Subject: Remote-controlled tracked mower for steep banks

Hello,

We mow road embankments and solar parks. The banks are too steep for a ride-on machine, and men with strimmers are slow and get hurt. We need a remote-controlled tracked lawn mower whose operator stands well clear. We expect to take 200 a year.

It should cut at least 1050 mm in one pass, with the cutting height set from the remote between 25 and 130 mm. Blade tips must stay below 100 m/s. It must work across slopes of 45 degrees, climb and descend 30 degrees in short runs, and climb 10 degree access ramps for as long as we like. Travel speed is at least 4.5 km/h, and the parking brake must hold on 30 degrees.

Our gates and trailer allow 1500 mm in length and 1900 mm in width, and the panels allow 900 mm in height. The trailer leaves 480 kg for the machine.

We load early in the morning near houses, so it must drive 500 m on level ground with the engine stopped. With the engine running, it must also be able to travel with the blades at rest. We want 45 minutes of mowing between fuel stops, slopes included.

Radio control should reach 150 m in open ground. A stop button on the machine must halt tracks and blades. It works in rain, dust and flying stones.

The machine will be built in a small sheet-metal and welding shop. It can't carry casting or moulding tools, and its press does single-stroke work only.

Regards,
Head of plant, grounds maintenance

## Design

## What the bank asks for

I size for the full 480 kg and take a rolling drag of 0.1 of the weight on grass.

- 30° climb: 480 × 9.81 × (0.50 + 0.087) = 2.76 kN.
- 10° ramp, continuous: 480 × 9.81 × (0.174 + 0.098) = 1.28 kN.
- Crossing a crest, each track may rest on one roller: 480 × 9.81 / 2 = 2.4 kN.
- Two cutters in heavy grass: about 7.5 kW each, an estimate still to be tested.

## Three choices that fix the layout

| Question | Option | Result |
|---|---|---|
| Power | Batteries only | 15 kW for 45 min is 11.3 kWh. In lead blocks of 240 Wh and 6.2 kg that is 290 kg, against about 60 kg for engine and generator: too heavy. Lithium would be lighter, but no fuel can refills it on the bank. |
| | Engine with hydrostatic track drive | Can't move with the engine stopped. |
| | **Engine for blades and generator, 48 V track motors** | Drives with the engine stopped, from 960 Wh; blades and tracks are independent. |
| Cutter | One 1050 mm rotor | Its disc is 1050 mm long on the ground and scalps crests. |
| | **Two 600 mm rotors, staggered** | 766 mm long, cuts 1190 mm. |
| Engine place | On the frame | The belts would have to follow 130 mm of deck travel over centres of 309 and 392 mm. |
| | **On the deck** | Belts stay in plane; the lift must carry the engine. |

The rotors stand 590 mm apart across the machine and 166 mm along it. Their paths overlap by 10 mm, yet the circles clear by √(590² + 166²) − 600 = 13 mm. Side by side, 590 mm would make the knives collide.

## Cutting without throwing stones

The 20 kW V-twin turns at 3600 r/min. Pulleys of 112 and 140 mm give 2880 r/min, so the tips run at π × 0.6 × 48 = 90 m/s. An electromagnetic clutch with a spring brake stops both rotors while the engine runs on.

Each knife swings on a hardened bush, so that a stone can knock it back. A 0.19 kg knife pulls with 0.19 × 0.2375 × 302² = 4.1 kN. The bush's spigot takes this, not the M12 screw. Steel skirts, the rear wall and a rubber curtain in front reach 8 mm below the knives at every cutting height. A sprung jockey in each cutter belt's slack run takes up wear.

## Lifting a deck with an engine on it

Deck, engine and generator weigh about 1.8 kN (estimate). On each side two bell cranks, joined by tie bars, lift the deck through hangers; two 22 mm posts guide it. The linkage turns 106 mm of rod travel into cuts from 20 to 150 mm.

At the lowest cut the deck moves 1.8 mm per millimetre of rod. Half the weight then asks 0.9 × 1.8 = 1.6 kN of a 2.5 kN actuator, before the post springs help. The lead screws lock themselves.

The actuator pushes 41 mm beside the tie bars and bends them. I estimate that two bars of 4.76 mm would see 286 MPa at rated force and 286 × 3 / 2.5 = 343 MPa at the 3 kN peak. S355 yields at 355 MPa: too near for a deck that hands reach under to change knives. The outer bar has no room to grow, as its bolt head passes the actuator by only 2 mm, so the inner one is 9.53 mm thick. The two bend together, which leaves 286 × 2 × 4.76² × 9.53 / (4.76³ + 9.53³) = 127 MPa in the inner bar, 152 MPa at the peak, and less in the outer. Even if only the 20 mm beside the swivel's bore carried this, 152 × 36 / 20 = 274 MPa would stay below yield.

## Tracks that climb and hold

The sprocket drives at a 90 mm radius. Each 1200 W motor has a 20:1 reducer.

| Per machine | Needed | Available |
|---|---|---|
| 10° continuous | 1.28 kN | 2 × 65 N m / 0.09 m = 1.44 kN |
| 30° short runs | 2.76 kN | 2 × 160 N m / 0.09 m = 3.56 kN |
| Holding on 30° | 2.35 kN | 2 × 10 N m × 20 / 0.09 m = 4.4 kN |

At peak torque the 30 mm shaft's key presses on its hub with 160 / 0.015 = 10.7 kN over 37 × 3 mm, or 96 MPa. Four rollers a side straddle the track's guide horns on sealed 6204 bearings. An M16 screw tensions the idler; backed off by 40 mm, it lets the track be levered on.

Track brackets carry the load to the frame through four M10 bolts each. With 2.4 kN acting 225 mm outboard and bolt rows 121 mm apart, an upper or lower bolt sees 2.4 × 225 / 121 / 2 = 2.2 kN.

## What the shop makes

At 200 machines a year, cut and bent sheet needs no tools of its own. Only the roller wheels, 3200 a year, earn a press tool.

| Pieces | Material | Process and what it asks |
|---|---|---|
| End frames, track brackets, deck top | S355, 2.66 to 4.76 mm | Laser and brake; straight bends, open corners |
| Rails, deck beams, cage | S235 tube | Sawn, mitred, ring-rolled |
| Hood, lid, covers | DC01, 1.52 mm | Laser and brake |
| Tank shell | DC01, 1.52 mm | Laser, rolled, seam welded |
| Roller wheels | DC01, 3.42 mm | Drawn in one stroke; shallow, round corner |
| Spindles, housings, pulleys | C45 | Turned |
| Roller tubes | S235 | Turned; bearing seats bored after welding |
| Cranks; tie bars | S235; S355 | Laser, pivot holes reamed |
| Knives | 42CrMo4 | Laser, hardened, ground |
| Flaps, deck curtain | Natural rubber | Laser |

Engine, clutch, generator, gearmotors, actuators, tracks, belts, bearings and electrical units are bought, except for the controller board, which is our own.

## Power, signals and fuel

Batteries, drivers and controller share a steel box with a sealed lid, floor drains and a filter fan. The aerial stands outside, on the lid, because steel would screen it. The stop button cuts the supply of contactor, brakes, lift and relay coils: the track brakes close, the blade clutch drops out and the ignition is earthed, without the processor.

Generator and engine leads leave through one gland and sag towards the deck, which gives them its travel. The fuel hose and the throttle and choke cables also cross with slack.

The tank holds π/4 × 1.67² × 5.0 = 10.95 litres (decimetres). Its pick-up ends at mid-length near the bottom and stays covered to about a quarter full on 30°.

## Building and servicing it

The deck is completed first: posts, spindles, rotors, jockeys, then pedestal with engine and generator, belts, covers and silencer. The frame is lowered over it and the hangers are pinned. Track frames bolt on from the sides, followed by gearmotors and tracks. Electrics, tank, cage, hood, lid and flaps come last.

The lid opens to 91°. Engine oil drains through a hose that passes pedestal and deck. Knives come off with one M12 screw each.

## Check against the brief

| Target | Verdict |
|---|---|
| Cut 1050 mm | Met, 1190 mm driving straight; crabbing by more than about 4° to one side, 2 × 600 = 1200 mm with an uncut strip of up to 13 mm between, see the weak spots |
| Height 25 to 130 mm | Met, 20 to 150 mm, set by radio through the actuators |
| Tips below 100 m/s | Met, 90 m/s |
| 1500 × 1900 × 900 mm | Met, about 1330 × 1724 × 775 mm over screws and levers |
| 480 kg | Not shown: rated at 414 kg, but a sum by assemblies gives 434 kg, under a tenth below the limit. All pieces, oil and 8 kg of petrol must be summed, and the first machine weighed |
| 4.5 km/h | Met: 2π × 0.09 × 2.5 r/s = 1.41 m/s, 5.1 km/h |
| 45° across | Tipping would need a centre of gravity about 830 mm up, above the whole machine. The rest isn't shown: grip must reach tan 45° = 1.0 in a test, or the tracks need spikes; the engine maker must confirm lubrication at 45°, or the oil pick-up must change |
| 30° up and down | Pull and parking brake met. To be worked out: how long the motors bear 124 N m, 1.9 times their rating, and whether the batteries can take 1.94 kN × 1.41 m/s = 2.7 kW downhill or a brake resistor is needed. Grip, and tipping back at about 43° (estimate), to be tested |
| 10° continuous | Met driving straight, with 13% in hand at 480 kg. The drag of 0.1 is assumed, and long turns draw on the peak torque: to be tested |
| 500 m, engine stopped | Met: 471 N × 500 m = 65 Wh of 960 |
| Travel with blades at rest | Met, by the clutch |
| 45 min per filling | Met by calculation: the neck's lower end stops filling at about 10.7 l, and 2.7 l stay out of reach on slopes. The other 8.0 l last 51 min at 9.3 l/h (full power, 0.35 kg/kWh); consumption to be tested |
| Radio 150 m | To be tested |
| Stop button | Met by the circuit; blade run-down time to be tested |
| Rain, dust, stones | To be tested |
| 200 a year, no casting or moulding tools | Tools: met, no made piece needs them. Whether the shop's hours suffice for 200 is open until the piece times are summed |

Weak spots, still open:

- At the highest cut the air cleaner stands 750 mm high where the cage arch has fallen to 680 mm, so a branch sliding over the arches can strike it. It needs a guard hoop, which isn't in the model yet.
- The knife paths overlap by only 10 mm. When the machine crabs by more than about 4° to one side, the 166 mm stagger opens a strip of uncut grass. It is never wider than the 13 mm between the circles. Spindles set closer across the machine and further apart along it would allow more crabbing; the angle on a 45° bank must be measured first.
- The tracks run outside the cut and press down grass that the next pass must take. We have to ask the buyer whether some may stay flattened; if not, combs behind the tracks must lift it.

design.py (build123d, millimetres) builds the pieces and their assembly, and ends with product, the parts list, where each made piece names the folder of its shop programs. Its other words: bodies: what moves as one, the first standing still; joins: how the copies of a body hold; joints: a tree, each at 0 in the pose drawn; loops: pins that close a linkage; couples: gears, screws, belts and cables; rolls: how it runs on the floor; springs: their two ends; cables: drawn only; order: each copy with the way it comes from, and how far; show: about six seconds of the product at work; along: threaded on before the wire is fixed; yearly: how many are made in a year; spec: the ratings, loads, sizes and flows of such a product; drives: what moves each axis; tolerances: datums, sizes and fits that matter, by piece. Part 1 of 5:

FILE: design.py
"""KT13 radio-controlled tracked slope mower: hybrid drive, two rotors, electric deck lift.

The exhaust end is the front and points to -x; the machine's left side is -y.
"""

from functools import cache
from math import acos, asin, atan2, cos, degrees, dist, hypot, pi, radians, sin, sqrt, tan

from build123d import *


# ---------------------------------------------------------------- sizes

SIDES = (-1, 1)  # left, right
T_COVER, T_DECK, T_FRAME, T_PLATE, T_LINK, T_BAR, T_THICK = 1.52, 2.66, 3.42, 4.76, 6.35, 9.53, 15.88  # stock gauges
BEND_R = {T_COVER: 2, T_DECK: 3.5, T_FRAME: 4, T_PLATE: 5, T_LINK: 8}
EDGE_BREAK = 0.3  # brushed onto the open edges of the long sheet pieces
PITCH = {3: 0.5, 4: 0.7, 5: 0.8, 6: 1, 8: 1.25, 10: 1.5, 12: 1.75, 16: 2}
CLEAR = {3: 3.4, 4: 4.5, 5: 5.5, 6: 6.6, 8: 9, 10: 11, 12: 13.5}
HEX = {6: (10, 4, 5.2, 7), 8: (13, 5.3, 6.8, 9.2), 10: (16, 6.4, 8.4, 11.4), 12: (18, 7.5, 10.8, 14.4), 16: (24, 10, 14.8, 19.6)}  # flats, head, nut, lock nut
WASHER = {6: (6.4, 12, 1.6), 8: (8.4, 16, 1.6), 10: (10.5, 20, 2)}
W10 = WASHER[10][2]
CONICAL, STUD_WASHER = (8.4, 18, 2), (12.3, 26, 4)  # DIN 6796, pressed flat; under the M12 nuts of the lift
WELD_NUT = {8: (14, 6.5), 10: (17, 8)}  # DIN 929: flats, height
FLANGE_NUT = (22.5, 2, 10)  # DIN 977 M8: flange, its thickness, height
RIVET_NUT = {4: (6, 10, 5), 5: (7, 12, 6)}  # hole, length, thread
B6202, B6204, B6205 = (15, 35, 11), (20, 47, 14), (25, 52, 15)  # bore, outside, width
SEAT_PRESS, SLIP, SEAT_GAP = 0.02, 0.02, 0.25  # the gap lies behind an outer ring, so that its pair is never pinched
KEY_W, KEY_H, KEY_L, SPROCKET_KEY_L, KEY_SUNK, KEY_ROOF = 8, 7, 28, 45, 4, 3.3  # DIN 6885 A

# Frame
RAIL = (30, 60, 2.5, 4)  # wide, high, wall, corner
RAIL_Y, RAIL_Z, RAIL_X = 535, 307, 542
RAIL_IN, RAIL_OUT, RAIL_LOW, RAIL_TOP = RAIL_Y - RAIL[0] / 2, RAIL_Y + RAIL[0] / 2, RAIL_Z - RAIL[1] / 2, RAIL_Z + RAIL[1] / 2
FRAME_X, CHEEK_X, CHEEK_LOW, CHEEK_Y, FRONT_TOP = 550, 330, 170, RAIL_OUT + T_FRAME, 422
RAIL_FRONT, RAIL_BEVEL = T_FRAME - FRAME_X, BEND_R[T_FRAME]  # the rails butt on the front wall
SLEEVE_HOLE = 16.27  # a 41/64 inch drill
FRAME_BOLTS = [(x, z) for x in (358, 512) for z in (197, 318)]
BOX_X, BOX_TOP, BOX_FLOOR = 340, 456, RAIL_LOW + T_DECK
BOX_DRAINS = [(x, s * 508) for x in (358, 534) for s in SIDES]
VENT_Y, VENT_Z, VENT_W, VENT_SCREWS = 335, 395, 80, 71.5  # an 80 mm fan on the right, its outlet on the left
LEAD_WAY, MOTOR_WAY = (372, 415), (441, 422)  # cable holes
GROMMET = {"Lead": (12, 5), "Motor": (26, 19), "Rail": (10, 3), "Clutch": (12, 5), "Drain": (22, 16)}  # hole, bore
LAMP_WAY = (435, 294)  # the lamp's lead runs inside the right rail

# Lid and hood
LID_Y, LID_TOP, LID_LOW = 726, 540, 432
LID_LINE = [(335, LID_LOW), (335, LID_TOP), (521, LID_TOP), (603, 483), (603, LID_LOW)]
HINGE_X, HINGE_Y, HINGE_Z, HINGE_R, LID_OPEN = 562, 400, 443, 9, 91.2  # the open lid leans 30 degrees past its balance
FRICTION, DISCS, HINGE_PIN = (11.2, 22, 1.5), (11.2, 22.5, 5.5), (11, 3)  # washers; four disc springs, 7 high when free; the bush's journal and flange
HINGE_STACK = 2 * FRICTION[2] + T_PLATE + DISCS[2]
SEAL_W, SEAL_T, SEAL_SQUEEZE, SILL_Y = 12, 8, 2.5, 562
SILL_Z = BOX_TOP + SEAL_T - SEAL_SQUEEZE
AERIAL_AT, AERIAL_D = (372, 300), 10  # on top of the lid
METER_Y, METER_D, BUTTON_D, TOGGLE_Y, TOGGLE_D = 80, 52, 22, 165, 6
METER_L, BUTTON_L = 28, 38  # behind the lid's face
LATCH_Y, LATCH_PIVOT, LATCH_SCREWS, KEEPER_SCREWS, KEEPER_TOP = 532, (326, 395), (356, 374), (478, 492), 462
HOOD_Y, HOOD_TOP, HOOD_LOW, HOOD_BACK = 730, 552, 440, -422
HOOD_LINE = [(-705, HOOD_LOW), (-705, 493), (-614, HOOD_TOP), (HOOD_BACK, HOOD_TOP)]
HOOD_BAY = [(HOOD_BACK, 342), (-555, 207, 10)]
HOOD_BOLTS = [(x, 378) for x in (-467, -520)]

# Roll cage
CAGE, SQUARE, CROSS = (40, 40, 2, 4), (30, 30, 2, 4), (32, 2)  # two square tubes; a round one: diameter, wall
CAGE_X, CAGE_Y, CAGE_LOW, ARCH_TOP, ARCH_R = 592, 754, 324, 768, 1025  # tube centres, crown, radius of the centre line
CAGE_H = CAGE[0] / 2
ARCH_Z = ARCH_TOP - CAGE_H - ARCH_R
MITRE = [(CAGE_X + k, ARCH_Z + sqrt((ARCH_R + k) ** 2 - (CAGE_X + k) ** 2)) for k in (-CAGE_H, CAGE_H)]
FRONT_CROSS, REAR_CROSS = -30.8, (346, 687)  # degrees along the arch; x, z
FOOT_BOLTS = [(y, z) for y in (600, 660) for z in (228, 290)]
FOOT_Y, FOOT_Z, FOOT_SIZE = 630, 259, (90, 100)
FLAP_Y, FLAP_LOW, FLAP_T, FLAP_SCREWS = 640, 100, 5, range(-600, 601, 300)
LEVER_Y, LEVER_SWING, LAMP_Y = (-475, -345), 35, 190
LEVER_SET = (0, LEVER_SWING)

# Undercarriage
TRACK_Y, TRACK_W, BAND, LUG, HORN, CORD, LINKS = 778, 120, 14, 12, 24, 10, 36
ROLLER_R, ROLLER_X, TIE_X = 58, (-354, -98, 98, 354), (-280, -174, 174, 280)
ROLLER_Z = LUG + BAND + ROLLER_R
BEAM_W, BEAM_LOW, BEAM_TOP, BEAM_ENDS = 132, 70, 174, (-280, 320)
BEAM_GAP = BEAM_W / 2 - T_PLATE
WEB_Y = TRACK_Y - BEAM_W / 2 - T_LINK
BRACKET_X, BRACKET_Y, BRACKET_LOW, BRACKET_TOP, BRACKET_BEND = 540, 675, 120, 340, 7
BRACKET_MID = (CHEEK_X + BRACKET_X) / 2
GUSSET_HOLES = [(y, 320) for y in (586, 612)]
STRAP_X, PAD_X = (-234, 258), -112
GUIDE, STEM, GUIDE_ENDS = (40, 40, 2, 4), (35, 35, 3, 5), (-256, -90)
IDLER_X, IDLER_Z, IDLER_R = -388, BEAM_TOP + T_LINK + GUIDE[1] / 2, 66
FORK_W, FORK_H, FORK_TIP, TENSION_L = 88, 50, 18, 180
BACK_OFF = 40  # the idler goes back so far, and the track's horns then pass over its rim
FORK_BACK, STEM_END = (x - BACK_OFF for x in GUIDE_ENDS)
FORK_GAP = FORK_W / 2 - T_LINK
WHEEL_OUT, WHEEL_IN, WHEEL_DISH, ROLLER_TUBE, WHEEL_SEAT, TIE_TUBE = 52, 32, 44, 56, 54, (16, 2.5)
WHEEL_HOLE, WHEEL_CORNER = WHEEL_SEAT + 0.3, 7
CIRCLIP, CIRCLIP_GROOVE, CIRCLIP_AT = (41.5, 49.4, 1.75), (49.5, 1.85), WHEEL_DISH - B6204[2] - SEAT_GAP  # DIN 472 for a 47 bore
CAP_L = BEAM_GAP - WHEEL_DISH
IDLER_HUB = FORK_GAP - CAP_L
SPROCKET_X, SPROCKET_Z, SPROCKET_R, TEETH, TOOTH, TOOTH_AT = 427, 189, 80, 9, 9, -4
HUB_D, HUB_IN, HUB_OUT, OUTPUT_D = 50, 36, 16, 30  # the hub's ends, from the track's middle
MOTOR_X, MOTOR_Y, MOTOR_Z, MOTOR_W, RATIO = 441, 633, 333, 114, 20
REDUCER_FOOT, REDUCER_BOLTS = BRACKET_LOW + T_PLATE, [(u, v) for u in (-40, 40) for v in (-42, 42)]

# Deck
DECK_X, DECK_L, DECK_Y, DECK_TOP, DECK_LOW, DECK_LIP = 10, 560, 532, 212, 102, 45
WING_Y, WING_ROOT, WING_TIP = 695, 312, 228
DECK_UNDER, PAD_TOP = DECK_TOP - T_DECK, DECK_TOP + T_PLATE
CUT_Z, CUT_RANGE = 110, (20, 150)
RIB_X = (-385, 292)
CURTAIN_T, CURTAIN_Z, CURTAIN_BOLTS = 8, 185, range(-480, 481, 240)
CHANNEL_W = 140
POST_Y, POST_D, POST_TOP, POST_PIN, POST_FLANGE, POST_PCD = 600, 22, 542, 527, 75, 52
POST_PIN_D, SEAT_RIM = 6, 3
POST_BOSS, POST_BUSH, POST_BUSH_L, BUSH_PRESS, POST_SEAT = 38, 28, 20, 0.05, RAIL_TOP
POST_SPRING = dict(wire=3.5, outer=37, active_coils=19, free_length=240, fitted_length=POST_PIN - POST_PIN_D / 2 - SEAT_RIM - POST_SEAT)

# Lift linkage
CRANK_X, CRANK_Y, CRANK_Z = (-297, 170), 494, 315
CRANK_UP, CRANK_OUT, CRANK_R = (20, 110), (132, 29), 15
BUSH_D, BUSH_L, PIVOT_PLAY, BOSS_D = 16, 7.4, 0.08, 22
LUG_AT, LUG_Y = (95, 240), 503  # from the crank's pivot, z
LUG_X = [x + LUG_AT[0] for x in CRANK_X]
HANGER = (LUG_AT[0] - CRANK_OUT[0], LUG_AT[1] - CRANK_Z - CRANK_OUT[1])
TIE_Z, TIE_H, SWIVEL_X = CRANK_Z + CRANK_UP[1], 36, -175
LINK_IN, LINK_OUT = CRANK_Y - BUSH_L / 2, CRANK_Y + BUSH_L / 2
EYE_X, EYE_Z, EYE_D, EAR_GAP = 170, 383, 14, 12.5
ROD_SPAN, ROD_RISE = dist((EYE_X, EYE_Z), (SWIVEL_X, TIE_Z)), degrees(atan2(TIE_Z - EYE_Z, EYE_X - SWIVEL_X))
ROD_D, ROD_HOLE, SLEEVE, EXTENSION_D, SWIVEL_D, SWIVEL_FLATS = 20, 270, (257, 292), 16, 28, 20
ROD_TRAVEL = (-67, 41)
LIFT_SPRING = dict(wire=5, outer=27, active_coils=5.5, free_length=55, fitted_length=ROD_SPAN - SWIVEL_FLATS / 2 - SLEEVE[1])
BUFFER_SPRING = dict(wire=5, outer=27, active_coils=11, free_length=100, fitted_length=95)
ROD_NUT = ROD_SPAN + SWIVEL_FLATS / 2 + BUFFER_SPRING["fitted_length"]

# Engine, generator and cutters
ENGINE_X, ENGINE_FEET, V_ANGLE, PTO_D, PTO_KEY = -143, 90, 38, 25.4, 6.35
PEDESTAL_ENDS, PEDESTAL_Y, PEDESTAL_TOP, PEDESTAL_FOOT = (-315, 253), 178, 350, 228
PEDESTAL_BOLTS, PEDESTAL_BOLT_Y, WINDOWS = (-258, 222), 208, {-1: (-198, 138), 1: (-206, 195)}
GENERATOR_X, GENERATOR_FEET, GENERATOR_TOP, WINDOW_TOP = 148, 70, 568, 322
GENERATOR_SLIDE = (-22, 10)  # to fit its belt, and to tighten it
OIL_DRAIN = (-137, -142, 36)  # the drain hose passes here, through pedestal and deck: x, y, the pedestal's hole
CLUTCH_WAY = (-10, 140)  # the clutch's lead rises here
COVER_BOLTS = {s: [(x, WINDOW_TOP) for x in (WINDOWS[s][1] + 19, 236)] for s in SIDES}
SILENCER_X, SILENCER_Z, SILENCER_BOLTS = -470, (320, 420), [(-294, 296), (-294, 322), (-470, 304), (-435, 304)]
PIPE_AT, PIPE_LEAN, PIPE = (-484, -190, 430), 10, (40, 1.5, 215)
ROTOR_Y, STAGGER, ROTOR_R = 295, 83, 300  # the paths overlap by 10, and the knives pass each other by 13
ROTOR_X = sum(LUG_X) / 2
SPINDLE = {s: (ROTOR_X + s * STAGGER, s * ROTOR_Y) for s in SIDES}
KNIFE_AT, KNIFE_W, KNIFE_LAND, KNIFE_BEVEL, KNIFE_EDGE = 200, 50, 75, 30, 0.3
KNIFE_PIVOT, KNIFE_PLAY, KNIFE_SPIGOT, KNIFE_SKID, KNIFE_BORE = 24, 0.4, 18, 4, 12.5
SUNK_HEAD, SUNK_BY = 26.9, 0.2  # ISO 10642 M12
BAR_Z = CUT_Z + T_PLATE + KNIFE_PLAY
SHAFT_D, COLLAR, HOUSING, HOUSING_D, HOUSING_PCD = 25, (150, 156), (154, 237), 70, 94
HOUSING_FLANGE = (114, 12)
PULLEY_Z, GROOVE_STEP, CLUTCH_D, CLUTCH_TOP, CLUTCH_PEG = 246, 18, 150, 320, 92
PULLEY_TOP = PULLEY_Z + 2 * GROOVE_STEP
ENGINE_PULLEY, SPINDLE_PULLEY, GENERATOR_PULLEY, JOCKEY_D = 112, 140, 106, 100  # pitch diameters
BELT_W, BELT_BACK, BELT_H, GROOVE_H, GROOVE_ANGLE = 12.7, 2.75, 10, 13.8, 34  # ISO 4183 section SPA
LARGE_PULLEY, LARGE_GROOVE_ANGLE = 118, 38  # ISO 4183: over this pitch diameter the groove opens wider
ARM_L, ARM_TAIL, TAIL_W, ARM_Z, ARM_BUSH = 120, 100, 14, DECK_TOP + 6, (20, 23, 15)  # a jockey's sprung arm
ARM_TOP = ARM_Z + T_THICK
ARM_PIVOT, ARM_TURN = {-1: (-64, -14), 1: (-158, 112)}, {-1: -58.6, 1: 64.9}  # each jockey runs inside its belt's slack run
JOCKEY = {s: (x + ARM_L * cos(radians(ARM_TURN[s])), y + ARM_L * sin(radians(ARM_TURN[s]))) for s, (x, y) in ARM_PIVOT.items()}
JOCKEY_SPRING = dict(wire=3, outer=25, active_coils=19, free_length=98, fitted_length=148)  # it pulls with 205 N
STUD_OUT, HOOK_SEAT, ANCHOR_TAB = 12, 1.85, (9, 21)  # the hook's distance from the arm, and from its wire's centre to the eye's edge
BELT_COVER_TOP, BELT_COVER_END, BELT_COVER_SCREWS = 338, 392, {-1: (-103, 1), 1: (-105, 166)}
BELT_COVER = {-1: ((-166, 91), (-128, 26)), 1: ((-198, 191), (-186, 191))}  # its width at the pedestal and at the outer end; the right one gives its jockey room to follow a worn belt

# Fuel tank
TANK_Y, TANK_Z, TANK_D, TANK_L, T_TANK = 712, 433, 170, 500, T_COVER
NECK_X, NECK_D, NECK_THREAD, NECK_PITCH, NECK_TOP, PICKUP_X, PICKUP_D = 12, 52, 48, 2, 568, -100, 8
HOSE_BORE, HOSE_D, HOSE_LAP, SPOUT_TURN = 7.94, 13, 22, -128
PICKUP_LEAN = 32  # the pipe slants down to the middle of the tank's bottom
BARB_D, BARB_BORE, BARB_SOCKET, BARB_NECK, BEAD = 12, 5, 8, (3, 21), (9.2, 5)  # SAE J1231 bead for a 5/16 inch hose
EAR_Z, EAR_BOLTS, EAR_X = 400, (660, 715), 282

# Electrics in the box
BAY_X, BATTERY, BATTERY_GAP, BANKS = 444, (181, 77, 170), 0.5, ((-138, 2), (136, 3))  # each bank's middle and count
BATTERY_Y = [y + (k - (count - 1) / 2) * (BATTERY[1] + BATTERY_GAP) for y, count in BANKS for k in range(count)]
CLAMP_Y, POLE = (-228, 265), (78, -26)
UNITS = {  # length, width, height, screw spacing along and across, places
    "Motor driver": (170, 96, 48, (156, 70), [(BAY_X, -449), (BAY_X, 449)]),
    "Rectifier": (150, 78, 55, (136, 0), [(BAY_X, 358)]),
    "Converter": (110, 56, 30, (96, 0), [(BAY_X + 35, -270)]),
    "Contactor": (76, 48, 66, (62, 0), [(BAY_X + 55, -20)]),
    "Fuse holder": (80, 30, 30, (66, 0), [(BAY_X + 40, 299)]),
    "Converter fuse": (68, 26, 26, (54, 0), [(BAY_X - 60, -284)]),
    "Starter fuse": (68, 26, 26, (54, 0), [(BAY_X - 60, -255)]),
    "Control fuse": (68, 26, 26, (54, 0), [(BAY_X - 42, -5)]),
    "Battery shunt": (68, 26, 26, (54, 0), [(BAY_X - 42, -35)]),
}
BOARD, BOARD_CORNER, BOARD_Y, STANDOFF = (180, 100, 1.6), 3, -350, 12
BOARD_HOLES = [(u, v) for u in (-85, 85) for v in (-45, 45)] + [(19, 45), (-10, -45)]
PLUGS = {  # where the board's sockets stand
    "supply": (-66, 40), "left lift": (-39, 40), "right lift": (-3, 40), "engine": (44, 40), "stop": (-64, -3),
    "left driver": (-65, -40), "right driver": (-46, -40), "receiver": (-28, -40), "left brake": (8, -40), "right brake": (21, -40), "contactor": (34, -40),
    "lamp": (47, -40), "lamp switch": (62, -40), "fan": (75, -40),
}
BREAKER_AT, BREAKER_SCREWS, GLAND_AT, GLAND_D, RECEIVER_AT, RECEIVER_SCREWS = (280, 385), 76, (-20, 400), 32, (-460, 378), 66
EARTH_AT = (-250, 316)

UP, DOWN, REAR, FRONT, RIGHT, LEFT = (0, 0, 1), (0, 0, -1), (1, 0, 0), (-1, 0, 0), (0, 1, 0), (0, -1, 0)
ADD, CUT, KEEP = Mode.ADD, Mode.SUBTRACT, Mode.INTERSECT


# ---------------------------------------------------------------- features

def level(z):
    return Plane.XY.offset(z)


def side(y):
    """Drawn in x and z, facing left."""
    return Plane.XZ.offset(-y)


def end(x):
    """Drawn in y and z, facing the rear."""
    return Plane.YZ.offset(x)


def facing(x, y, z, way=UP):
    return Plane((x, y, z), x_dir=(0, 1, 0) if way[0] else (1, 0, 0), z_dir=way)


def outline(corners, plane=Plane.XY):
    """A face through corners (u, v), or (u, v, radius) where they are rounded."""
    with BuildSketch(plane) as sketch:
        Polygon(*[c[:2] for c in corners], align=None)
        for u, v, r in (c for c in corners if len(c) == 3):
            fillet(sketch.vertices().sort_by_distance((u, v, 0))[0], r)
    return sketch.sketch


def oblong(u0, u1, v0, v1, r=0):
    return [(u, v, r) if r else (u, v) for u, v in ((u0, v0), (u1, v0), (u1, v1), (u0, v1))]


def centred(w, h, r=0):
    return oblong(-w / 2, w / 2, -h / 2, h / 2, r)


def both_ways(half, axis=0):
    """Half an outline, and its mirror image: axis 0 turns u round, axis 1 turns v round."""
    return half + [(-c[0], *c[1:]) if axis == 0 else (c[0], -c[1], *c[2:]) for c in reversed(half)]


def circle_of(count, d, first=0):
    return [(d / 2 * cos(radians(first + 360 * k / count)), d / 2 * sin(radians(first + 360 * k / count))) for k in range(count)]


def slab(corners, plane, depth, mode=ADD, both=False, taper=0):
    extrude(outline(corners, plane), depth, dir=plane.z_dir, both=both, taper=taper, mode=mode)


def fins(corners, planes, depth, mode=ADD):
    """One outline on several parallel planes."""
    face = outline(corners).face()
    extrude([plane * face for plane in planes], depth, dir=planes[0].z_dir, mode=mode)


def rounds(spots, d, plane, depth, mode=ADD, both=False):
    with BuildSketch(plane) as sketch:
        with Locations(*spots):
            Circle(d / 2)
    extrude(sketch.sketch, depth, dir=plane.z_dir, both=both, mode=mode)


def holes(spots, d, plane, reach=2000):
    """Holes square to the plane, as far as reach to each side of it."""
    rounds(spots, d, plane, reach, CUT, both=True)


def slots(spots, length, d, plane, reach=20, angle=0):
    with BuildSketch(plane) as sketch:
        with Locations(*spots):
            SlotOverall(length, d, rotation=angle)
    extrude(sketch.sketch, reach, both=True, mode=CUT)


def spun(corners, plane=Plane.XY, mode=ADD):
    """Revolves corners (diameter, z), or (diameter, z, chamfer), about the plane's normal."""
    with BuildSketch(Plane(plane.origin, plane.x_dir, -plane.y_dir)) as half:
        Polygon(*[(c[0] / 2, c[1]) for c in corners], align=None)
        for d, z, size in (c for c in corners if len(c) == 3):
            chamfer(half.vertices().sort_by_distance((d / 2, z, 0))[0], size)
    revolve(half.sketch, Axis(plane.origin, plane.z_dir), mode=mode)


def tapped(d, depth, plane):
    """A blind thread down from the plane: the tap drill goes three pitches further and leaves its point."""
    core, bottom = round(d - PITCH[d], 1), depth + 3 * PITCH[d]
    spun([(0, 0), (d + 1, 0), (d, -0.5), (d, -depth), (core, -depth), (core, -bottom), (0, -bottom - core / 2 / tan(radians(59)))], plane, CUT)


def folded(line, t, r=None):
    """The section of a bent sheet: line is one face, and the metal lies to the right of it."""
    points, r = [Vector(*p) for p in line], r or BEND_R[t]
    ways = [(b - a).normalized() for a, b in zip(points, points[1:])]
    near, far = [], []
    for k, p in enumerate(points):
        a, b = ways[max(k - 1, 0)], ways[min(k, len(ways) - 1)]
        q = p + (a + b).cross(Vector(UP)) * (t / (1 + a.dot(b)))
        turn = a.cross(b).Z
        near.append((p.X, p.Y, r + t * (turn < 0)) if abs(turn) > 1e-6 else (p.X, p.Y))
        far.append((q.X, q.Y, r + t * (turn > 0)) if abs(turn) > 1e-6 else (q.X, q.Y))
    return near + far[::-1]


def flange(a, b, top, t, drop, foot=0):
    """Turns a wall down from the edge a to b of a level sheet, which lies to the left of that edge."""
    along, out = (Vector(*b) - Vector(*a)).normalized(), BEND_R[t] + t
    line = [(-1, 0), (out, 0)] + ([(out, t - drop), (out + foot, t - drop)] if foot else [(out, -drop)])
    slab(folded(line, t), Plane((*b, top), along.cross(Vector(UP)), -along), dist(a, b))


def cut_edges(part, t):
    """The square edges along both faces of a sheet."""
    normals = {}
    for face in part.faces():
        for edge in face.edges():
            normals.setdefault(edge, []).append(face.normal_at(edge @ 0.5))
    return ShapeList(edge for edge, ways in normals.items() if ways[0].dot(ways[-1]) < 0.5 and abs(edge.length - t) > 0.01)


def break_edges(edges, size):
    """Size 0 leaves them as the laser cuts them."""
    if size:
        chamfer(edges, size)


def box_section(size, plane=Plane.XY):
    w, h, wall, r = size
    with BuildSketch(plane) as sketch:
        RectangleRounded(w, h, r)
        RectangleRounded(w - 2 * wall, h - 2 * wall, r - wall, mode=CUT)
    return sketch.sketch


def keyway(bore, length, w=KEY_W, roof=KEY_ROOF):
    slab(oblong(0, bore / 2 + roof, -w / 2, w / 2), Plane.XY, length, CUT, both=True)


def keyseat(d, z, length=KEY_L, w=KEY_W, sunk=KEY_SUNK):
    with BuildSketch(end(d / 2 - sunk)) as sketch:
        with Locations((0, z)):
            SlotOverall(length, w, rotation=90)
    extrude(sketch.sketch, d, mode=CUT)


def wrap(wheels, out=0):
    """An endless band round wheels (u, v, radius), anticlockwise; a negative radius bears on its back."""
    runs = []
    for (u0, v0, r0), (u1, v1, r1) in zip(wheels, wheels[1:] + wheels[:1]):
        a = atan2(v1 - v0, u1 - u0) - pi / 2 - asin((r1 - r0) / hypot(u1 - u0, v1 - v0))
        runs.append([a] + [Vector(u + (r + out) * cos(a), v + (r + out) * sin(a)) for u, v, r in ((u0, v0, r0), (u1, v1, r1))])
    edges = []
    for (a, start, stop), (b, follow, _) in zip(runs, runs[1:] + runs[:1]):
        edges += [Edge.make_line(start, stop), Edge.make_tangent_arc(stop, stop - start, follow)]
    return Wire(edges)


def mirrored(shape, plane):
    with BuildPart() as piece:
        add(shape)
        mirror(about=plane, mode=Mode.REPLACE)
    return piece.part


def plate(corners, t, *patterns, edge=0):
    """A flat piece in x and y, on z = 0, with patterns of holes (places, diameter)."""
    with BuildPart() as piece:
        slab(corners, Plane.XY, t)
        break_edges(piece.edges().filter_by(Axis.Z, reverse=True), edge)
        for spots, d in patterns:
            holes(spots, d, Plane.XY)
    return piece.part


def turned(corners):
    with BuildPart() as piece:
        spun(corners)
    return piece.part


def sleeve(bore, d, length, edge=0.4):
    return turned([(bore, 0, edge), (d, 0, edge), (d, length, edge), (bore, length, edge)])


def ring(bore, d, length):
    return turned([(bore, 0), (d, 0), (d, length), (bore, length)])


def cut_tube(size, length):
    """Square tube along z, sawn square."""
    with BuildPart() as piece:
        extrude(box_section(size), length)
    return piece.part


def link(length, w, t, d, more=(), edge=0):
    """A round-ended bar along x with an eye at each end."""
    with BuildPart() as piece:
        with BuildSketch():
            with Locations((length / 2, 0)):
                SlotCenterToCenter(length, w)
        extrude(amount=t)
        break_edges(cut_edges(piece.part, t), edge)
        holes([(0, 0), (length, 0)], d, Plane.XY)
        for x, size in more:
            holes([(x, 0)], size, Plane.XY)
    return piece.part


def coil(sizes):
    return ring(sizes["outer"] - 2 * sizes["wire"], sizes["outer"], sizes["fitted_length"])


# ---------------------------------------------------------------- standard parts

def hexagon(flats, z0, z1):
    with BuildSketch(level(z0)) as sketch:
        RegularPolygon(flats / 2, 6, major_radius=False)
    extrude(sketch.sketch, z1 - z0)


def shank(d, length):
    spun([(0, 0), (d, 0), (d, -length, 0.6 if d > 4 else 0.35), (0, -length)])


@cache
def bolt(d, length, like=None):
    flats, head = HEX[like or d][:2]
    with BuildPart() as piece:
        hexagon(flats, 0, head)
        shank(d, length)
    return piece.part


@cache
def cap_screw(d, length):
    with BuildPart() as piece:
        spun([(0, 0), ({6: 10, 8: 13}[d], 0), ({6: 10, 8: 13}[d], d, d / 10), (0, d)])
        with BuildSketch(level(d)):
            RegularPolygon({6: 5, 8: 6}[d] / 2, 6, major_radius=False)
        extrude(amount=-0.55 * d, mode=CUT)
        shank(d, length)
    return piece.part


@cache
def pan_screw(d, length):
    head, high = {3: (5.6, 2.4), 4: (8, 3.1), 5: (9.5, 3.7)}[d]
    with BuildPart() as piece:
        spun([(0, 0), (head, 0), (head, 0.45 * high), (0.6 * head, high), (0, high)])
        shank(d, length)
    return piece.part


def make_knife_bolt():
    with BuildPart() as piece:
        spun([(0, 0), (SUNK_HEAD, 0), (12, (12 - SUNK_HEAD) / 2), (12, -40, 1.2), (0, -40)])
        with BuildSketch():
            RegularPolygon(4, 6, major_radius=False)
        extrude(amount=-4.5, mode=CUT)
    return piece.part


def make_coach_bolt():
    """Its square neck can't turn in the slot."""
    with BuildPart() as piece:
        spun([(0, 0), (24, 0), (24, 1), (16, 4), (0, 5)])
        slab(centred(10.4, 10.4), level(-4), 4)
        shank(10, 40)
    return piece.part


@cache
def nut(d, locking=True):
    flats, _, high, collar = HEX[d]
    with BuildPart() as piece:
        hexagon(flats, 0, high)
        if locking:
            spun([(0, high), (0.94 * flats, high), (0.8 * flats, collar), (0, collar)])
        holes([(0, 0)], d, Plane.XY)
    return piece.part


@cache
def washer(d):
    return ring(*WASHER[d])


@cache
def weld_nut(d):
    with BuildPart() as piece:
        hexagon(WELD_NUT[d][0], 0, WELD_NUT[d][1])
        holes([(0, 0)], d, Plane.XY)
    return piece.part


def make_deck_weld_nut():
    d, rim, high = FLANGE_NUT
    with BuildPart() as piece:
        rounds([(0, 0)], d, Plane.XY, rim)
        hexagon(HEX[8][0], rim, high)
        holes([(0, 0)], 8, Plane.XY)
    return piece.part


@cache
def rivet_nut(d):
    hole, length, thread = RIVET_NUT[d]
    return turned([(d + 0.4, 0), (hole, 0), (hole, -length, 0.4), (d, -length), (d, thread - length), (d + 0.4, thread - length)])


@cache
def inner_ring(size):
    bore, d = size[0], size[0] + 0.32 * (size[1] - size[0])
    return turned([(bore, 0, 0.6), (d, 0), (d, size[2]), (bore, size[2], 0.6)])


@cache
def outer_ring(size):
    bore, d = size[0] + 0.32 * (size[1] - size[0]) + 0.6, size[1]
    return turned([(bore, 0), (d, 0, 0.6), (d, size[2], 0.6), (bore, size[2])])


def parallel_key(w, h, length):
    """It stands on x = 0 and lies along z."""
    with BuildPart() as piece:
        with BuildSketch(Plane.YZ):
            SlotOverall(length, w, rotation=90)
        extrude(amount=h)
    return piece.part


@cache
def grommet(kind, wall):
    """Its tapered lip is pushed through the wall."""
    hole, bore = GROMMET[kind]
    return turned([(bore, -2), (hole - 1, -2), (hole + 1.5, 0), (hole, 0), (hole, wall), (hole + 4, wall), (hole + 4, wall + 2), (bore, wall + 2)])


# ---------------------------------------------------------------- frame

FRAME_SPOTS = [(k * x, z) for k in (-1, 1) for x, z in FRAME_BOLTS]
RAIL_HOLES = [((x, z - RAIL_Z), SLEEVE_HOLE) for x, z in FRAME_SPOTS if z > RAIL_LOW] + [((x, CRANK_Z - RAIL_Z), BOSS_D) for x in CRANK_X]


def make_side_rail():
    """Its front end is welded to the front wall: one bevel clears the frame's bend, the other takes the weld."""
    half = RAIL[0] / 2
    with BuildPart() as piece:
        extrude(box_section(RAIL, end(RAIL_FRONT)), RAIL_X - RAIL_FRONT)
        for s in SIDES:
            slab([(RAIL_FRONT, s * half), (RAIL_FRONT + RAIL_BEVEL, s * half), (RAIL_FRONT, s * (half - RAIL_BEVEL))], Plane.XY, RAIL[1], CUT, both=True)
        for spot, d in RAIL_HOLES:
            holes([spot], d, Plane.XZ)
        holes([(k * LAMP_WAY[0], LAMP_WAY[1] - RAIL_Z) for k in (-1, 1)], GROMMET["Rail"][0], side(-RAIL[0] / 2), 5)
    return piece.part


def make_rail_sleeve():
    """It keeps a frame bolt from crushing the rail."""
    return ring(TIE_TUBE[0] - 2 * TIE_TUBE[1], TIE_TUBE[0], RAIL[0])


def end_frame(k, profile):
    """An end wall and two cheeks in one piece; the deck passes under the wall. k is -1 at the front."""
    line = [(k * CHEEK_X, k * CHEEK_Y), (k * FRAME_X, k * CHEEK_Y), (k * FRAME_X, -k * CHEEK_Y), (k * CHEEK_X, -k * CHEEK_Y)]
    under = [(FRAME_X, RAIL_LOW), (FRAME_X - 16, RAIL_LOW, 4), (FRAME_X - 16, CHEEK_LOW, 8), (CHEEK_X, CHEEK_LOW, 8)]
    slab(folded(line, T_FRAME), level(CHEEK_LOW), HOOD_TOP - CHEEK_LOW)
    slab([(k * c[0], *c[1:]) for c in under + profile], Plane.XZ, 2 * CHEEK_Y, KEEP, both=True)


def make_front_frame(edge=EDGE_BREAK):
    with BuildPart() as piece:
        end_frame(-1, [(CHEEK_X, FRONT_TOP, 3), (FRAME_X - 16, FRONT_TOP, 4), (FRAME_X - 16, HOOD_TOP - 6), (FRAME_X, HOOD_TOP - 6)])
        slab(oblong(RAIL_IN, CHEEK_Y + 1, FRONT_TOP, HOOD_TOP), Plane.YZ, FRAME_X, CUT, both=True)
        slab(oblong(-CHEEK_Y - 1, -RAIL_IN, FRONT_TOP, HOOD_TOP), Plane.YZ, FRAME_X, CUT, both=True)
        break_edges(cut_edges(piece.part, T_FRAME), edge)
        holes([(-x, z) for x, z in FRAME_BOLTS] + HOOD_BOLTS, CLEAR[10], Plane.XZ)
    return piece.part


RECEIVER_SPOTS = [(RECEIVER_AT[0] + k * RECEIVER_SCREWS / 2, RECEIVER_AT[1]) for k in (-1, 1)]
VENT_SPOTS = [(s * VENT_Y + u, VENT_Z + v) for s in SIDES for u, v in centred(VENT_SCREWS, VENT_SCREWS)]


def make_rear_frame(edge=EDGE_BREAK):
    """Its cheeks are the ends of the electrics box, and the lid's seal rests on its rim."""
    with BuildPart() as piece:
        end_frame(1, [(CHEEK_X, BRACKET_TOP), (BOX_X, BRACKET_TOP), (BOX_X, BOX_TOP), (FRAME_X, BOX_TOP)])
        slots([(s * VENT_Y, VENT_Z + 11 * k) for s in SIDES for k in range(-2, 3)], 66, 7, end(FRAME_X))
        break_edges(cut_edges(piece.part, T_FRAME), edge)
        holes(FRAME_BOLTS, CLEAR[10], Plane.XZ)
        holes([LEAD_WAY], GROMMET["Lead"][0], Plane.XZ)
        holes([MOTOR_WAY], GROMMET["Motor"][0], Plane.XZ)
        holes(RECEIVER_SPOTS, RIVET_NUT[4][0], end(FRAME_X), 20)
        holes(VENT_SPOTS, CLEAR[4], end(FRAME_X), 20)
    return piece.part


def unit_screws(name):
    along, across = UNITS[name][3]
    return sorted({(u * along / 2, v * across / 2) for u in (-1, 1) for v in (-1, 1)})


UNIT_SPOTS = [(x + u, y + v) for name, unit in UNITS.items() for x, y in unit[4] for u, v in unit_screws(name)]
BOARD_SPOTS = [(BAY_X + u, BOARD_Y + v) for u, v in BOARD_HOLES]
LATCH_SPOTS = [(s * LATCH_Y, z) for s in SIDES for z in LATCH_SCREWS]
BREAKER_SPOTS = [(BREAKER_AT[0] + k * BREAKER_SCREWS / 2, BREAKER_AT[1]) for k in (-1, 1)]


def make_box_tray(edge=EDGE_BREAK):
    """The electrics box's front wall and floor; it is also the frame's rear cross member."""
    with BuildPart() as piece:
        slab(folded([(FRAME_X - T_FRAME, RAIL_LOW), (BOX_X, RAIL_LOW), (BOX_X, BOX_TOP)], T_DECK), Plane.XZ, RAIL_OUT, both=True)
        for s in SIDES:
            slab(oblong(s * RAIL_IN, s * CHEEK_Y, 0, RAIL_TOP), Plane.YZ, FRAME_X, CUT)
        break_edges(cut_edges(piece.part, T_DECK).group_by(Axis.Z)[-1], edge)
        holes(LATCH_SPOTS + BREAKER_SPOTS, RIVET_NUT[4][0], end(BOX_X), 10)
        holes([GLAND_AT], GLAND_D + 0.5, end(BOX_X), 10)
        holes([EARTH_AT], CLEAR[8], end(BOX_X), 10)
        holes(UNIT_SPOTS, RIVET_NUT[5][0], level(BOX_FLOOR), 10)
        holes(BOARD_SPOTS, 4.2, level(BOX_FLOOR), 10)
        holes(BOX_DRAINS, 6, level(BOX_FLOOR), 10)
        holes([(BAY_X, y) for y in CLAMP_Y], CLEAR[10], level(BOX_FLOOR), 10)
        slots([BREAKER_AT], 44, 20, end(BOX_X), 10)
    return piece.part


def make_battery_frame():
    """Its two windows locate the batteries on the box's floor."""
    with BuildPart() as piece:
        slab(oblong(-97, 97, CLAMP_Y[0] - 12, CLAMP_Y[1] + 12, 4), Plane.XY, T_PLATE)
        for y, count in BANKS:
            half = (count * (BATTERY[1] + BATTERY_GAP) + BATTERY_GAP) / 2
            slab(oblong(-BATTERY[0] / 2 - BATTERY_GAP, BATTERY[0] / 2 + BATTERY_GAP, y - half, y + half, 3), Plane.XY, T_PLATE, CUT)
        slab(oblong(-84, 100, -50, 10, 3), Plane.XY, T_PLATE, CUT)
        holes([(0, y) for y in CLAMP_Y], CLEAR[10], Plane.XY)
    return piece.part


def make_pivot_boss():
    """It passes through the rail; a crank turns on its inner end."""
    neck, journal = RAIL_OUT - LINK_OUT, BUSH_D - PIVOT_PLAY
    return turned([(10.5, 0, 0.4), (BOSS_D - 0.2, 0, 0.4), (BOSS_D - 0.2, neck), (journal, neck), (journal, neck + BUSH_L, 0.4), (10.5, neck + BUSH_L, 0.4)])


def make_actuator_ear():
    foot = RAIL_TOP - EYE_Z
    return plate([(-12, 13, 8), (-12, -13, 8), (14, -13, 5), (14, foot), (88, foot), (88, foot + 8), (36, 13, 8)], T_PLATE, ([(0, 0)], CLEAR[8]))


def make_post_bracket():
    """Its origin is the post's axis, at the top face; the rail lies toward +y."""
    root = POST_Y - RAIL_OUT
    top = [(-38, root), (-19, -27), (19, -27), (38, root)]
    with BuildPart() as piece:
        slab(top, level(-T_PLATE), T_PLATE)
        flange(top[0], top[1], 0, T_PLATE, 48)
        flange(top[2], top[3], 0, T_PLATE, 48)
        for k in (-1, 1):
            tip, along = Vector(k * 19, -27), Vector(k * 19, root + 27)
            slab([(-1, -26), (17, -26), (along.length - 10, -48), (-1, -48)], Plane(tip, along, along.cross(Vector(UP))), 12, CUT, both=True)
        holes([(0, 0)], POST_D + 3, Plane.XY, 10)
    return piece.part


def make_post_boss():
    return sleeve(POST_BUSH - BUSH_PRESS, POST_BOSS, POST_BUSH_L, 0.6)


def make_post_bush():
    return sleeve(POST_D + 0.4, POST_BUSH, POST_BUSH_L, 0.6)


def make_box_lug():
    """Its origin is the hinge's axis."""
    r, root = HINGE_R, HINGE_X - FRAME_X
    return plate([(-r, -r, r - 1), (root, -r), (root, r), (-r, r, r - 1)], T_PLATE, ([(0, 0)], CLEAR[8] - 0.6))


def make_lid_lug():
    """A gusset between the lid's skirt and its sill."""
    r, skirt, sill = HINGE_Z - LID_LOW, LID_LINE[-1][0] - T_COVER - HINGE_X, SILL_Z - HINGE_Z
    return plate([(-r, -r, r - 1), (skirt, -r), (skirt, sill), (2, sill), (-r, 5, 8)], T_PLATE, ([(0, 0)], HINGE_PIN[0] + 0.3))


def make_hinge_bush():
    """The bolt clamps it to the box's lug, so its length alone sets the disc springs: 1.9 kN, and 11 N m for both hinges."""
    d, rim = HINGE_PIN
    return turned([(8.2, 0, 0.3), (FRICTION[1], 0, 0.4), (FRICTION[1], rim), (d, rim), (d, rim + HINGE_STACK, 0.3), (8.2, rim + HINGE_STACK, 0.3)])


# ---------------------------------------------------------------- lid, hood and covers

def slope(y):
    """The middle of the lid's sloping face."""
    (x0, z0), (x1, z1) = LID_LINE[2:4]
    return Plane(((x0 + x1) / 2, y, (z0 + z1) / 2), x_dir=(0, 1, 0), z_dir=(z0 - z1, 0, x1 - x0))


KEEPER_SPOTS = [(s * LATCH_Y, z) for s in SIDES for z in KEEPER_SCREWS]


def make_lid(edge=EDGE_BREAK):
    with BuildPart() as piece:
        slab(folded(LID_LINE, T_COVER), Plane.XZ, LID_Y - T_COVER, both=True)
        break_edges(cut_edges(piece.part, T_COVER).filter_by(Axis.Y), edge)
        holes([(-METER_Y, 0), (METER_Y, 0)], METER_D + 0.5, slope(0), 5)
        holes([(0, 0)], BUTTON_D + 0.5, slope(0), 5)
        holes([(TOGGLE_Y, 0)], TOGGLE_D + 0.4, slope(0), 5)
        holes(KEEPER_SPOTS, RIVET_NUT[4][0], end(LID_LINE[0][0]), 5)
        holes([AERIAL_AT], AERIAL_D + 0.4, level(LID_TOP), 5)
    return piece.part


SEAL_OUT = (BOX_X - 3, FRAME_X + 4, CHEEK_Y + 4)  # front, rear, side


def seal_line(inset, r):
    x0, x1, y = SEAL_OUT
    return oblong(x0 + inset, x1 - inset, inset - y, y - inset, r)


def make_lid_sill(edge=EDGE_BREAK):
    """A frame inside the lid that carries the seal; its turned-up ends shut the box off from the motors' bays."""
    with BuildPart() as piece:
        slab(folded([(SILL_Y, LID_TOP), (SILL_Y, SILL_Z), (-SILL_Y, SILL_Z), (-SILL_Y, LID_TOP)], T_COVER), end(LID_LINE[0][0]), LID_LINE[-1][0] - LID_LINE[0][0])
        slab(folded(LID_LINE, T_COVER)[len(LID_LINE):], Plane.XZ, LID_Y, KEEP, both=True)
        slab(seal_line(SEAL_W + 1, 5), level(SILL_Z), 5, CUT, both=True)
        break_edges(piece.edges(Select.LAST).filter_by(Plane.XY), edge)
    return piece.part


def make_lid_seal():
    with BuildPart() as piece:
        slab(seal_line(0, 3), level(SILL_Z - SEAL_T), SEAL_T)
        slab(seal_line(SEAL_W, 3), level(SILL_Z - SEAL_T), SEAL_T, CUT)
    return piece.part


def end_plate(line, edge, closing=()):
    outer = folded(line, T_COVER)[:len(line)]
    return plate(outer + list(closing), T_COVER, edge=edge)


def make_lid_end(edge=EDGE_BREAK):
    return end_plate(LID_LINE, edge)


def make_hood(edge=EDGE_BREAK):
    with BuildPart() as piece:
        slab(folded(HOOD_LINE, T_COVER), Plane.XZ, HOOD_Y - T_COVER, both=True)
        slab(both_ways(HOOD_BAY, 1), level(HOOD_TOP), 10, CUT, both=True)
        break_edges(cut_edges(piece.part, T_COVER).filter_by(Plane.XZ, reverse=True), edge)
    return piece.part


def make_hood_end(edge=EDGE_BREAK):
    return end_plate(HOOD_LINE, edge, [(HOOD_BACK, HOOD_LOW, 3)])


def make_hood_bracket():
    return plate(oblong(-535, -435, BRACKET_TOP + 2, HOOD_TOP - T_COVER), T_FRAME, (HOOD_BOLTS, CLEAR[10]))


def make_generator_cover(edge=EDGE_BREAK):
    """Open at both ends for the cooling air; its front edge leans over the engine's crankcase."""
    y, low, hem = PEDESTAL_Y + T_COVER, WINDOW_TOP - 14, BELT_COVER_TOP + 4
    with BuildPart() as piece:
        slab(folded([(-y, low), (-y, GENERATOR_TOP), (y, GENERATOR_TOP), (y, low)], T_COVER), Plane.YZ, PEDESTAL_ENDS[1])
        slab([(0, GENERATOR_TOP), (30, GENERATOR_TOP), (30, GENERATOR_TOP - 6), (70, hem), (0, hem)], Plane.XZ, 2 * y, CUT, both=True)
        for s in SIDES:
            slab(oblong(0, WINDOWS[s][1] + 5, low, hem), side(s * y), 10, CUT, both=True)
        break_edges(cut_edges(piece.part, T_COVER), edge)
        for s in SIDES:
            holes(COVER_BOLTS[s], CLEAR[8], side(s * y), 10)
    return piece.part


def cover_screws(s):
    return [(x, s * (BELT_COVER_END + 20)) for x in BELT_COVER_SCREWS[s]]


def belt_cover(s, edge):
    (a0, a1), (b0, b1) = BELT_COVER[s]
    root, drop = PEDESTAL_Y + 4, BELT_COVER_TOP - DECK_TOP
    top = [(a0, s * root), (b0, s * BELT_COVER_END), (b1, s * BELT_COVER_END), (a1, s * root)][::-s]
    with BuildPart() as piece:
        slab(top, level(BELT_COVER_TOP - T_COVER), T_COVER)
        for k in range(3):
            a, b = Vector(*top[k]), Vector(*top[k + 1])
            relief = (b - a).normalized() * 2
            flange(tuple(a + relief)[:2], tuple(b - relief)[:2], BELT_COVER_TOP, T_COVER, drop, foot=26 * (k == 1))
        break_edges([e for e in cut_edges(piece.part, T_COVER) if e.length > 2 * relief.length], edge)
        holes(cover_screws(s), CLEAR[8], level(DECK_TOP), 10)
    return piece.part


def make_left_belt_cover(edge=EDGE_BREAK):
    return belt_cover(-1, edge)


def make_right_belt_cover(edge=EDGE_BREAK):
    return belt_cover(1, edge)


def make_battery_clamp(edge=EDGE_BREAK):
    y0, y1 = CLAMP_Y[0] - 14, CLAMP_Y[1] + 14
    with BuildPart() as piece:
        slab(folded([(20, 18), (20, 0), (-20, 0), (-20, 18)], T_DECK), side(y1), y1 - y0)
        break_edges(cut_edges(piece.part, T_DECK), edge)
        holes([(0, y) for y in CLAMP_Y], CLEAR[8], Plane.XY)
    return piece.part


# ---------------------------------------------------------------- roll cage

ARCH_SWEEP = degrees(asin(MITRE[1][0] / (ARCH_R + CAGE_H))) + 0.2

def make_arch():
    """Its origin is the centre of its curve."""
    with BuildPart() as piece:
        start = Plane((0, 0, ARCH_R), x_dir=(0, 1, 0), z_dir=REAR)
        revolve(box_section(CAGE, start).rotate(Axis.Y, -ARCH_SWEEP), Axis.Y, 2 * ARCH_SWEEP)
        (x0, z0), (x1, z1) = MITRE
        dx, dz = x1 - x0, z1 - z0
        for k in (-1, 1):
            slab([(k * (x0 - dx), z0 - dz - ARCH_Z), (k * (x1 + dx), z1 + dz - ARCH_Z), (k * (x1 + dx), z0 - 3 * dz - ARCH_Z)], Plane.XZ, CAGE[0], CUT, both=True)
    return piece.part


def cage_leg(k):
    """A left leg, mitred to the arch above and to the bumper tube below; k is -1 at the front."""
    (_, z0), (_, z1) = MITRE
    with BuildPart() as piece:
        extrude(box_section(CAGE, level(CAGE_LOW - CAGE_H)), z1 - CAGE_LOW + CAGE_H)
        split(bisect_by=Plane((0, 0, (z0 + z1) / 2), z_dir=(-k * (z1 - z0), 0, CAGE[0])), keep=Keep.BOTTOM)
        split(bisect_by=Plane((0, 0, CAGE_LOW), z_dir=(0, -1, 1)), keep=Keep.TOP)
    return piece.part


def make_cage_leg_a():
    return cage_leg(-1)


def make_cage_leg_b():
    return cage_leg(1)


def make_bumper_tube():
    with BuildPart() as piece:
        extrude(box_section(CAGE, Plane.XZ), CAGE_Y + CAGE_H, both=True)
        for s in SIDES:
            split(bisect_by=Plane((0, s * CAGE_Y, 0), z_dir=(0, s, 1)), keep=Keep.BOTTOM)
        holes([(y, 0) for y in FLAP_SCREWS], RIVET_NUT[5][0], end(CAGE_H), 5)
    return piece.part


def cross_tube(ys, plane):
    with BuildPart() as piece:
        with BuildSketch(Plane.XZ):
            Circle(CROSS[0] / 2)
            Circle(CROSS[0] / 2 - CROSS[1], mode=CUT)
        extrude(amount=CAGE_Y - CAGE_H, both=True)
        holes([(y, 0) for y in ys], CLEAR[6], plane)
    return piece.part


def make_front_cross_tube():
    return cross_tube([LAMP_Y], Plane((0, 0, 0), RIGHT, UP))


def make_rear_cross_tube():
    return cross_tube(LEVER_Y, Plane.YZ)


STUB_L = CAGE_X + CAGE_H - BRACKET_X - T_LINK


def make_cage_stub():
    return cut_tube(SQUARE, STUB_L)


def make_cage_foot():
    return plate(centred(*FOOT_SIZE, 8), T_LINK, ([(y - FOOT_Y, z - FOOT_Z) for y, z in FOOT_BOLTS], CLEAR[10]))


def make_flap():
    return plate(oblong(-FLAP_Y, FLAP_Y, FLAP_LOW - CAGE_LOW, 15, 3), FLAP_T, ([(y, 0) for y in FLAP_SCREWS], CLEAR[6]))


def make_flap_strip(edge=EDGE_BREAK):
    return plate(centred(2 * FLAP_Y, 30, 3), T_DECK, ([(y, 0) for y in FLAP_SCREWS], CLEAR[6]), edge=edge)


# ---------------------------------------------------------------- track frames

def make_track_beam(edge=EDGE_BREAK):
    (x0, x1), half, knee = BEAM_ENDS, BEAM_W / 2, BEAM_TOP - 12
    with BuildPart() as piece:
        slab(folded([(-half, BEAM_LOW), (-half, BEAM_TOP), (half, BEAM_TOP), (half, BEAM_LOW)], T_PLATE), Plane.YZ, 400, both=True)
        slab([(-368, BEAM_LOW, 6), (368, BEAM_LOW, 6), (376, 92, 6), (x1, knee), (x1, BEAM_TOP), (x0, BEAM_TOP), (x0, knee), (-322, knee, 3), (-376, 90, 6)], Plane.XZ, BEAM_W, KEEP, both=True)
        slab([(x1, -28), (x1 - 36, -14, 10), (x1 - 36, 14, 10), (x1, 28)], level(BEAM_TOP), 10, CUT, both=True)
        break_edges(cut_edges(piece.part, T_PLATE), edge)
        holes([(x, ROLLER_Z) for x in ROLLER_X + TIE_X], CLEAR[10], Plane.XZ)
    return piece.part


def make_beam_web(edge=EDGE_BREAK):
    """It doubles the beam's inner skirt and reaches out to both brackets."""
    return plate(both_ways([(530, 104, 6), (530, 142, 6), (365, 142, 10), (343, 162, 6)]), T_LINK, edge=edge)


def make_beam_strap():
    return plate(centred(40, BEAM_W - 20, 2), T_LINK)


def make_guide_pad():
    return plate(centred(40, 62, 2), T_LINK)


def make_track_bracket_a():
    """Front left and rear right: the web bolts to the frame, the flange takes the cage, the gusset stands on the beam."""
    x0, x1 = -BRACKET_X, -CHEEK_X
    with BuildPart() as piece:
        slab(folded([(x0, -BRACKET_Y), (x0, -CHEEK_Y), (x1, -CHEEK_Y), (x1, -WEB_Y)], T_PLATE, BRACKET_BEND), level(BRACKET_LOW), BRACKET_TOP - BRACKET_LOW)
        slab([(-626, BRACKET_TOP), (-WEB_Y, 228), (-WEB_Y, BRACKET_TOP)], end(x1), 10, CUT, both=True)
        slab([(-BRACKET_Y + 16, BRACKET_TOP), (-BRACKET_Y, BRACKET_TOP - 16), (-BRACKET_Y, BRACKET_TOP)], end(x0), 10, CUT, both=True)
        holes([(-x, z) for x, z in FRAME_BOLTS], CLEAR[10], side(-CHEEK_Y), 10)
        holes([(-y, z) for y, z in FOOT_BOLTS] + [(-FOOT_Y, z) for _, z in FOOT_BOLTS[:2]], CLEAR[10], end(x0), 10)
        holes([(-y, z) for y, z in GUSSET_HOLES], CLEAR[8], end(x1), 10)
    return piece.part


def make_track_bracket_b():
    return mirrored(make_track_bracket_a(), Plane.YZ)


def make_bracket_floor():
    """The rear ones carry the gearmotors; in the front ones the holes drain. Its origin lies under the motor's axis."""
    x, y0, y1 = (BRACKET_X - CHEEK_X) / 2 - T_PLATE, MOTOR_Y - WEB_Y, MOTOR_Y - CHEEK_Y - T_PLATE
    return plate(both_ways([(x, y0), (x, y1 - 8), (x - 8, y1)]), T_PLATE, (REDUCER_BOLTS, CLEAR[10]))


def make_idler_guide():
    return cut_tube(GUIDE, GUIDE_ENDS[1] - GUIDE_ENDS[0])


def make_guide_end():
    return plate(oblong(-24, 24, BEAM_TOP - IDLER_Z, 24), T_THICK, ([(0, 0)], 16))


STEM_L = STEM_END - T_LINK - FORK_BACK


def make_fork_stem():
    return cut_tube(STEM, STEM_L)


def make_stem_cap():
    return plate(centred(STEM[0] - 4, STEM[1] - 4, 3), T_LINK)


def make_idler_fork():
    """Its origin is the idler's centre."""
    back, half = FORK_BACK - IDLER_X, FORK_W / 2
    with BuildPart() as piece:
        slab(folded([(-FORK_TIP, half), (back, half), (back, -half), (-FORK_TIP, -half)], T_LINK), Plane.XY, FORK_H / 2, both=True)
        holes([(0, 0)], CLEAR[10], Plane.XZ)
    return piece.part


def make_roller_wheel():
    """A pressed dish, about the roller's middle plane."""
    with BuildPart() as piece:
        revolve(outline(folded([(ROLLER_R, WHEEL_OUT), (ROLLER_R, WHEEL_IN), (WHEEL_HOLE / 2, WHEEL_IN)], T_FRAME, WHEEL_CORNER), Plane.XZ), Axis.Z)
    return piece.part


def make_roller_tube(stock=0):
    """The roller's hub. One bore seats both bearings against circlips; it is cut after the wheels are welded on."""
    seat, (d, w) = B6204[1] - SEAT_PRESS - stock, CIRCLIP_GROOVE
    return turned(both_ways([(ROLLER_TUBE, WHEEL_IN), (WHEEL_SEAT, WHEEL_IN), (WHEEL_SEAT, WHEEL_DISH, 0.6), (seat, WHEEL_DISH, 0.6 + stock / 2),
                             (seat, CIRCLIP_AT), (d, CIRCLIP_AT), (d, CIRCLIP_AT - w), (seat, CIRCLIP_AT - w)], 1))


def make_roller_circlip():
    with BuildPart() as piece:
        add(ring(*CIRCLIP))
        slab(oblong(0, CIRCLIP[1], -5, 5), Plane.XY, CIRCLIP[2], CUT)
    return piece.part


AXLE_THREAD, AXLE_GAP = 22, 0.4


def axle(half):
    """It ends just short of the two walls, so that its bolts clamp each bearing between a shoulder and a dust cap."""
    d, shoulder, tip = B6204[0] - SLIP, half - CAP_L - B6204[2], half - AXLE_GAP
    with BuildPart() as piece:
        spun([(0, -tip), (d, -tip, 0.8), (d, -shoulder), (25, -shoulder), (25, shoulder), (d, shoulder), (d, tip, 0.8), (0, tip)])
        for k in (-1, 1):
            tapped(10, AXLE_THREAD, facing(0, 0, k * tip, (0, 0, k)))
    return piece.part


def make_roller_axle():
    return axle(BEAM_GAP)


def make_idler_axle():
    return axle(FORK_GAP)


def make_dust_cap():
    return turned([(B6204[0] + 0.2, 0, 0.4), (27, 0), (27, 1.5), (52, 1.5, 0.4), (52, 5, 1), (30, 5), (30, CAP_L, 0.4), (B6204[0] + 0.2, CAP_L, 0.4)])
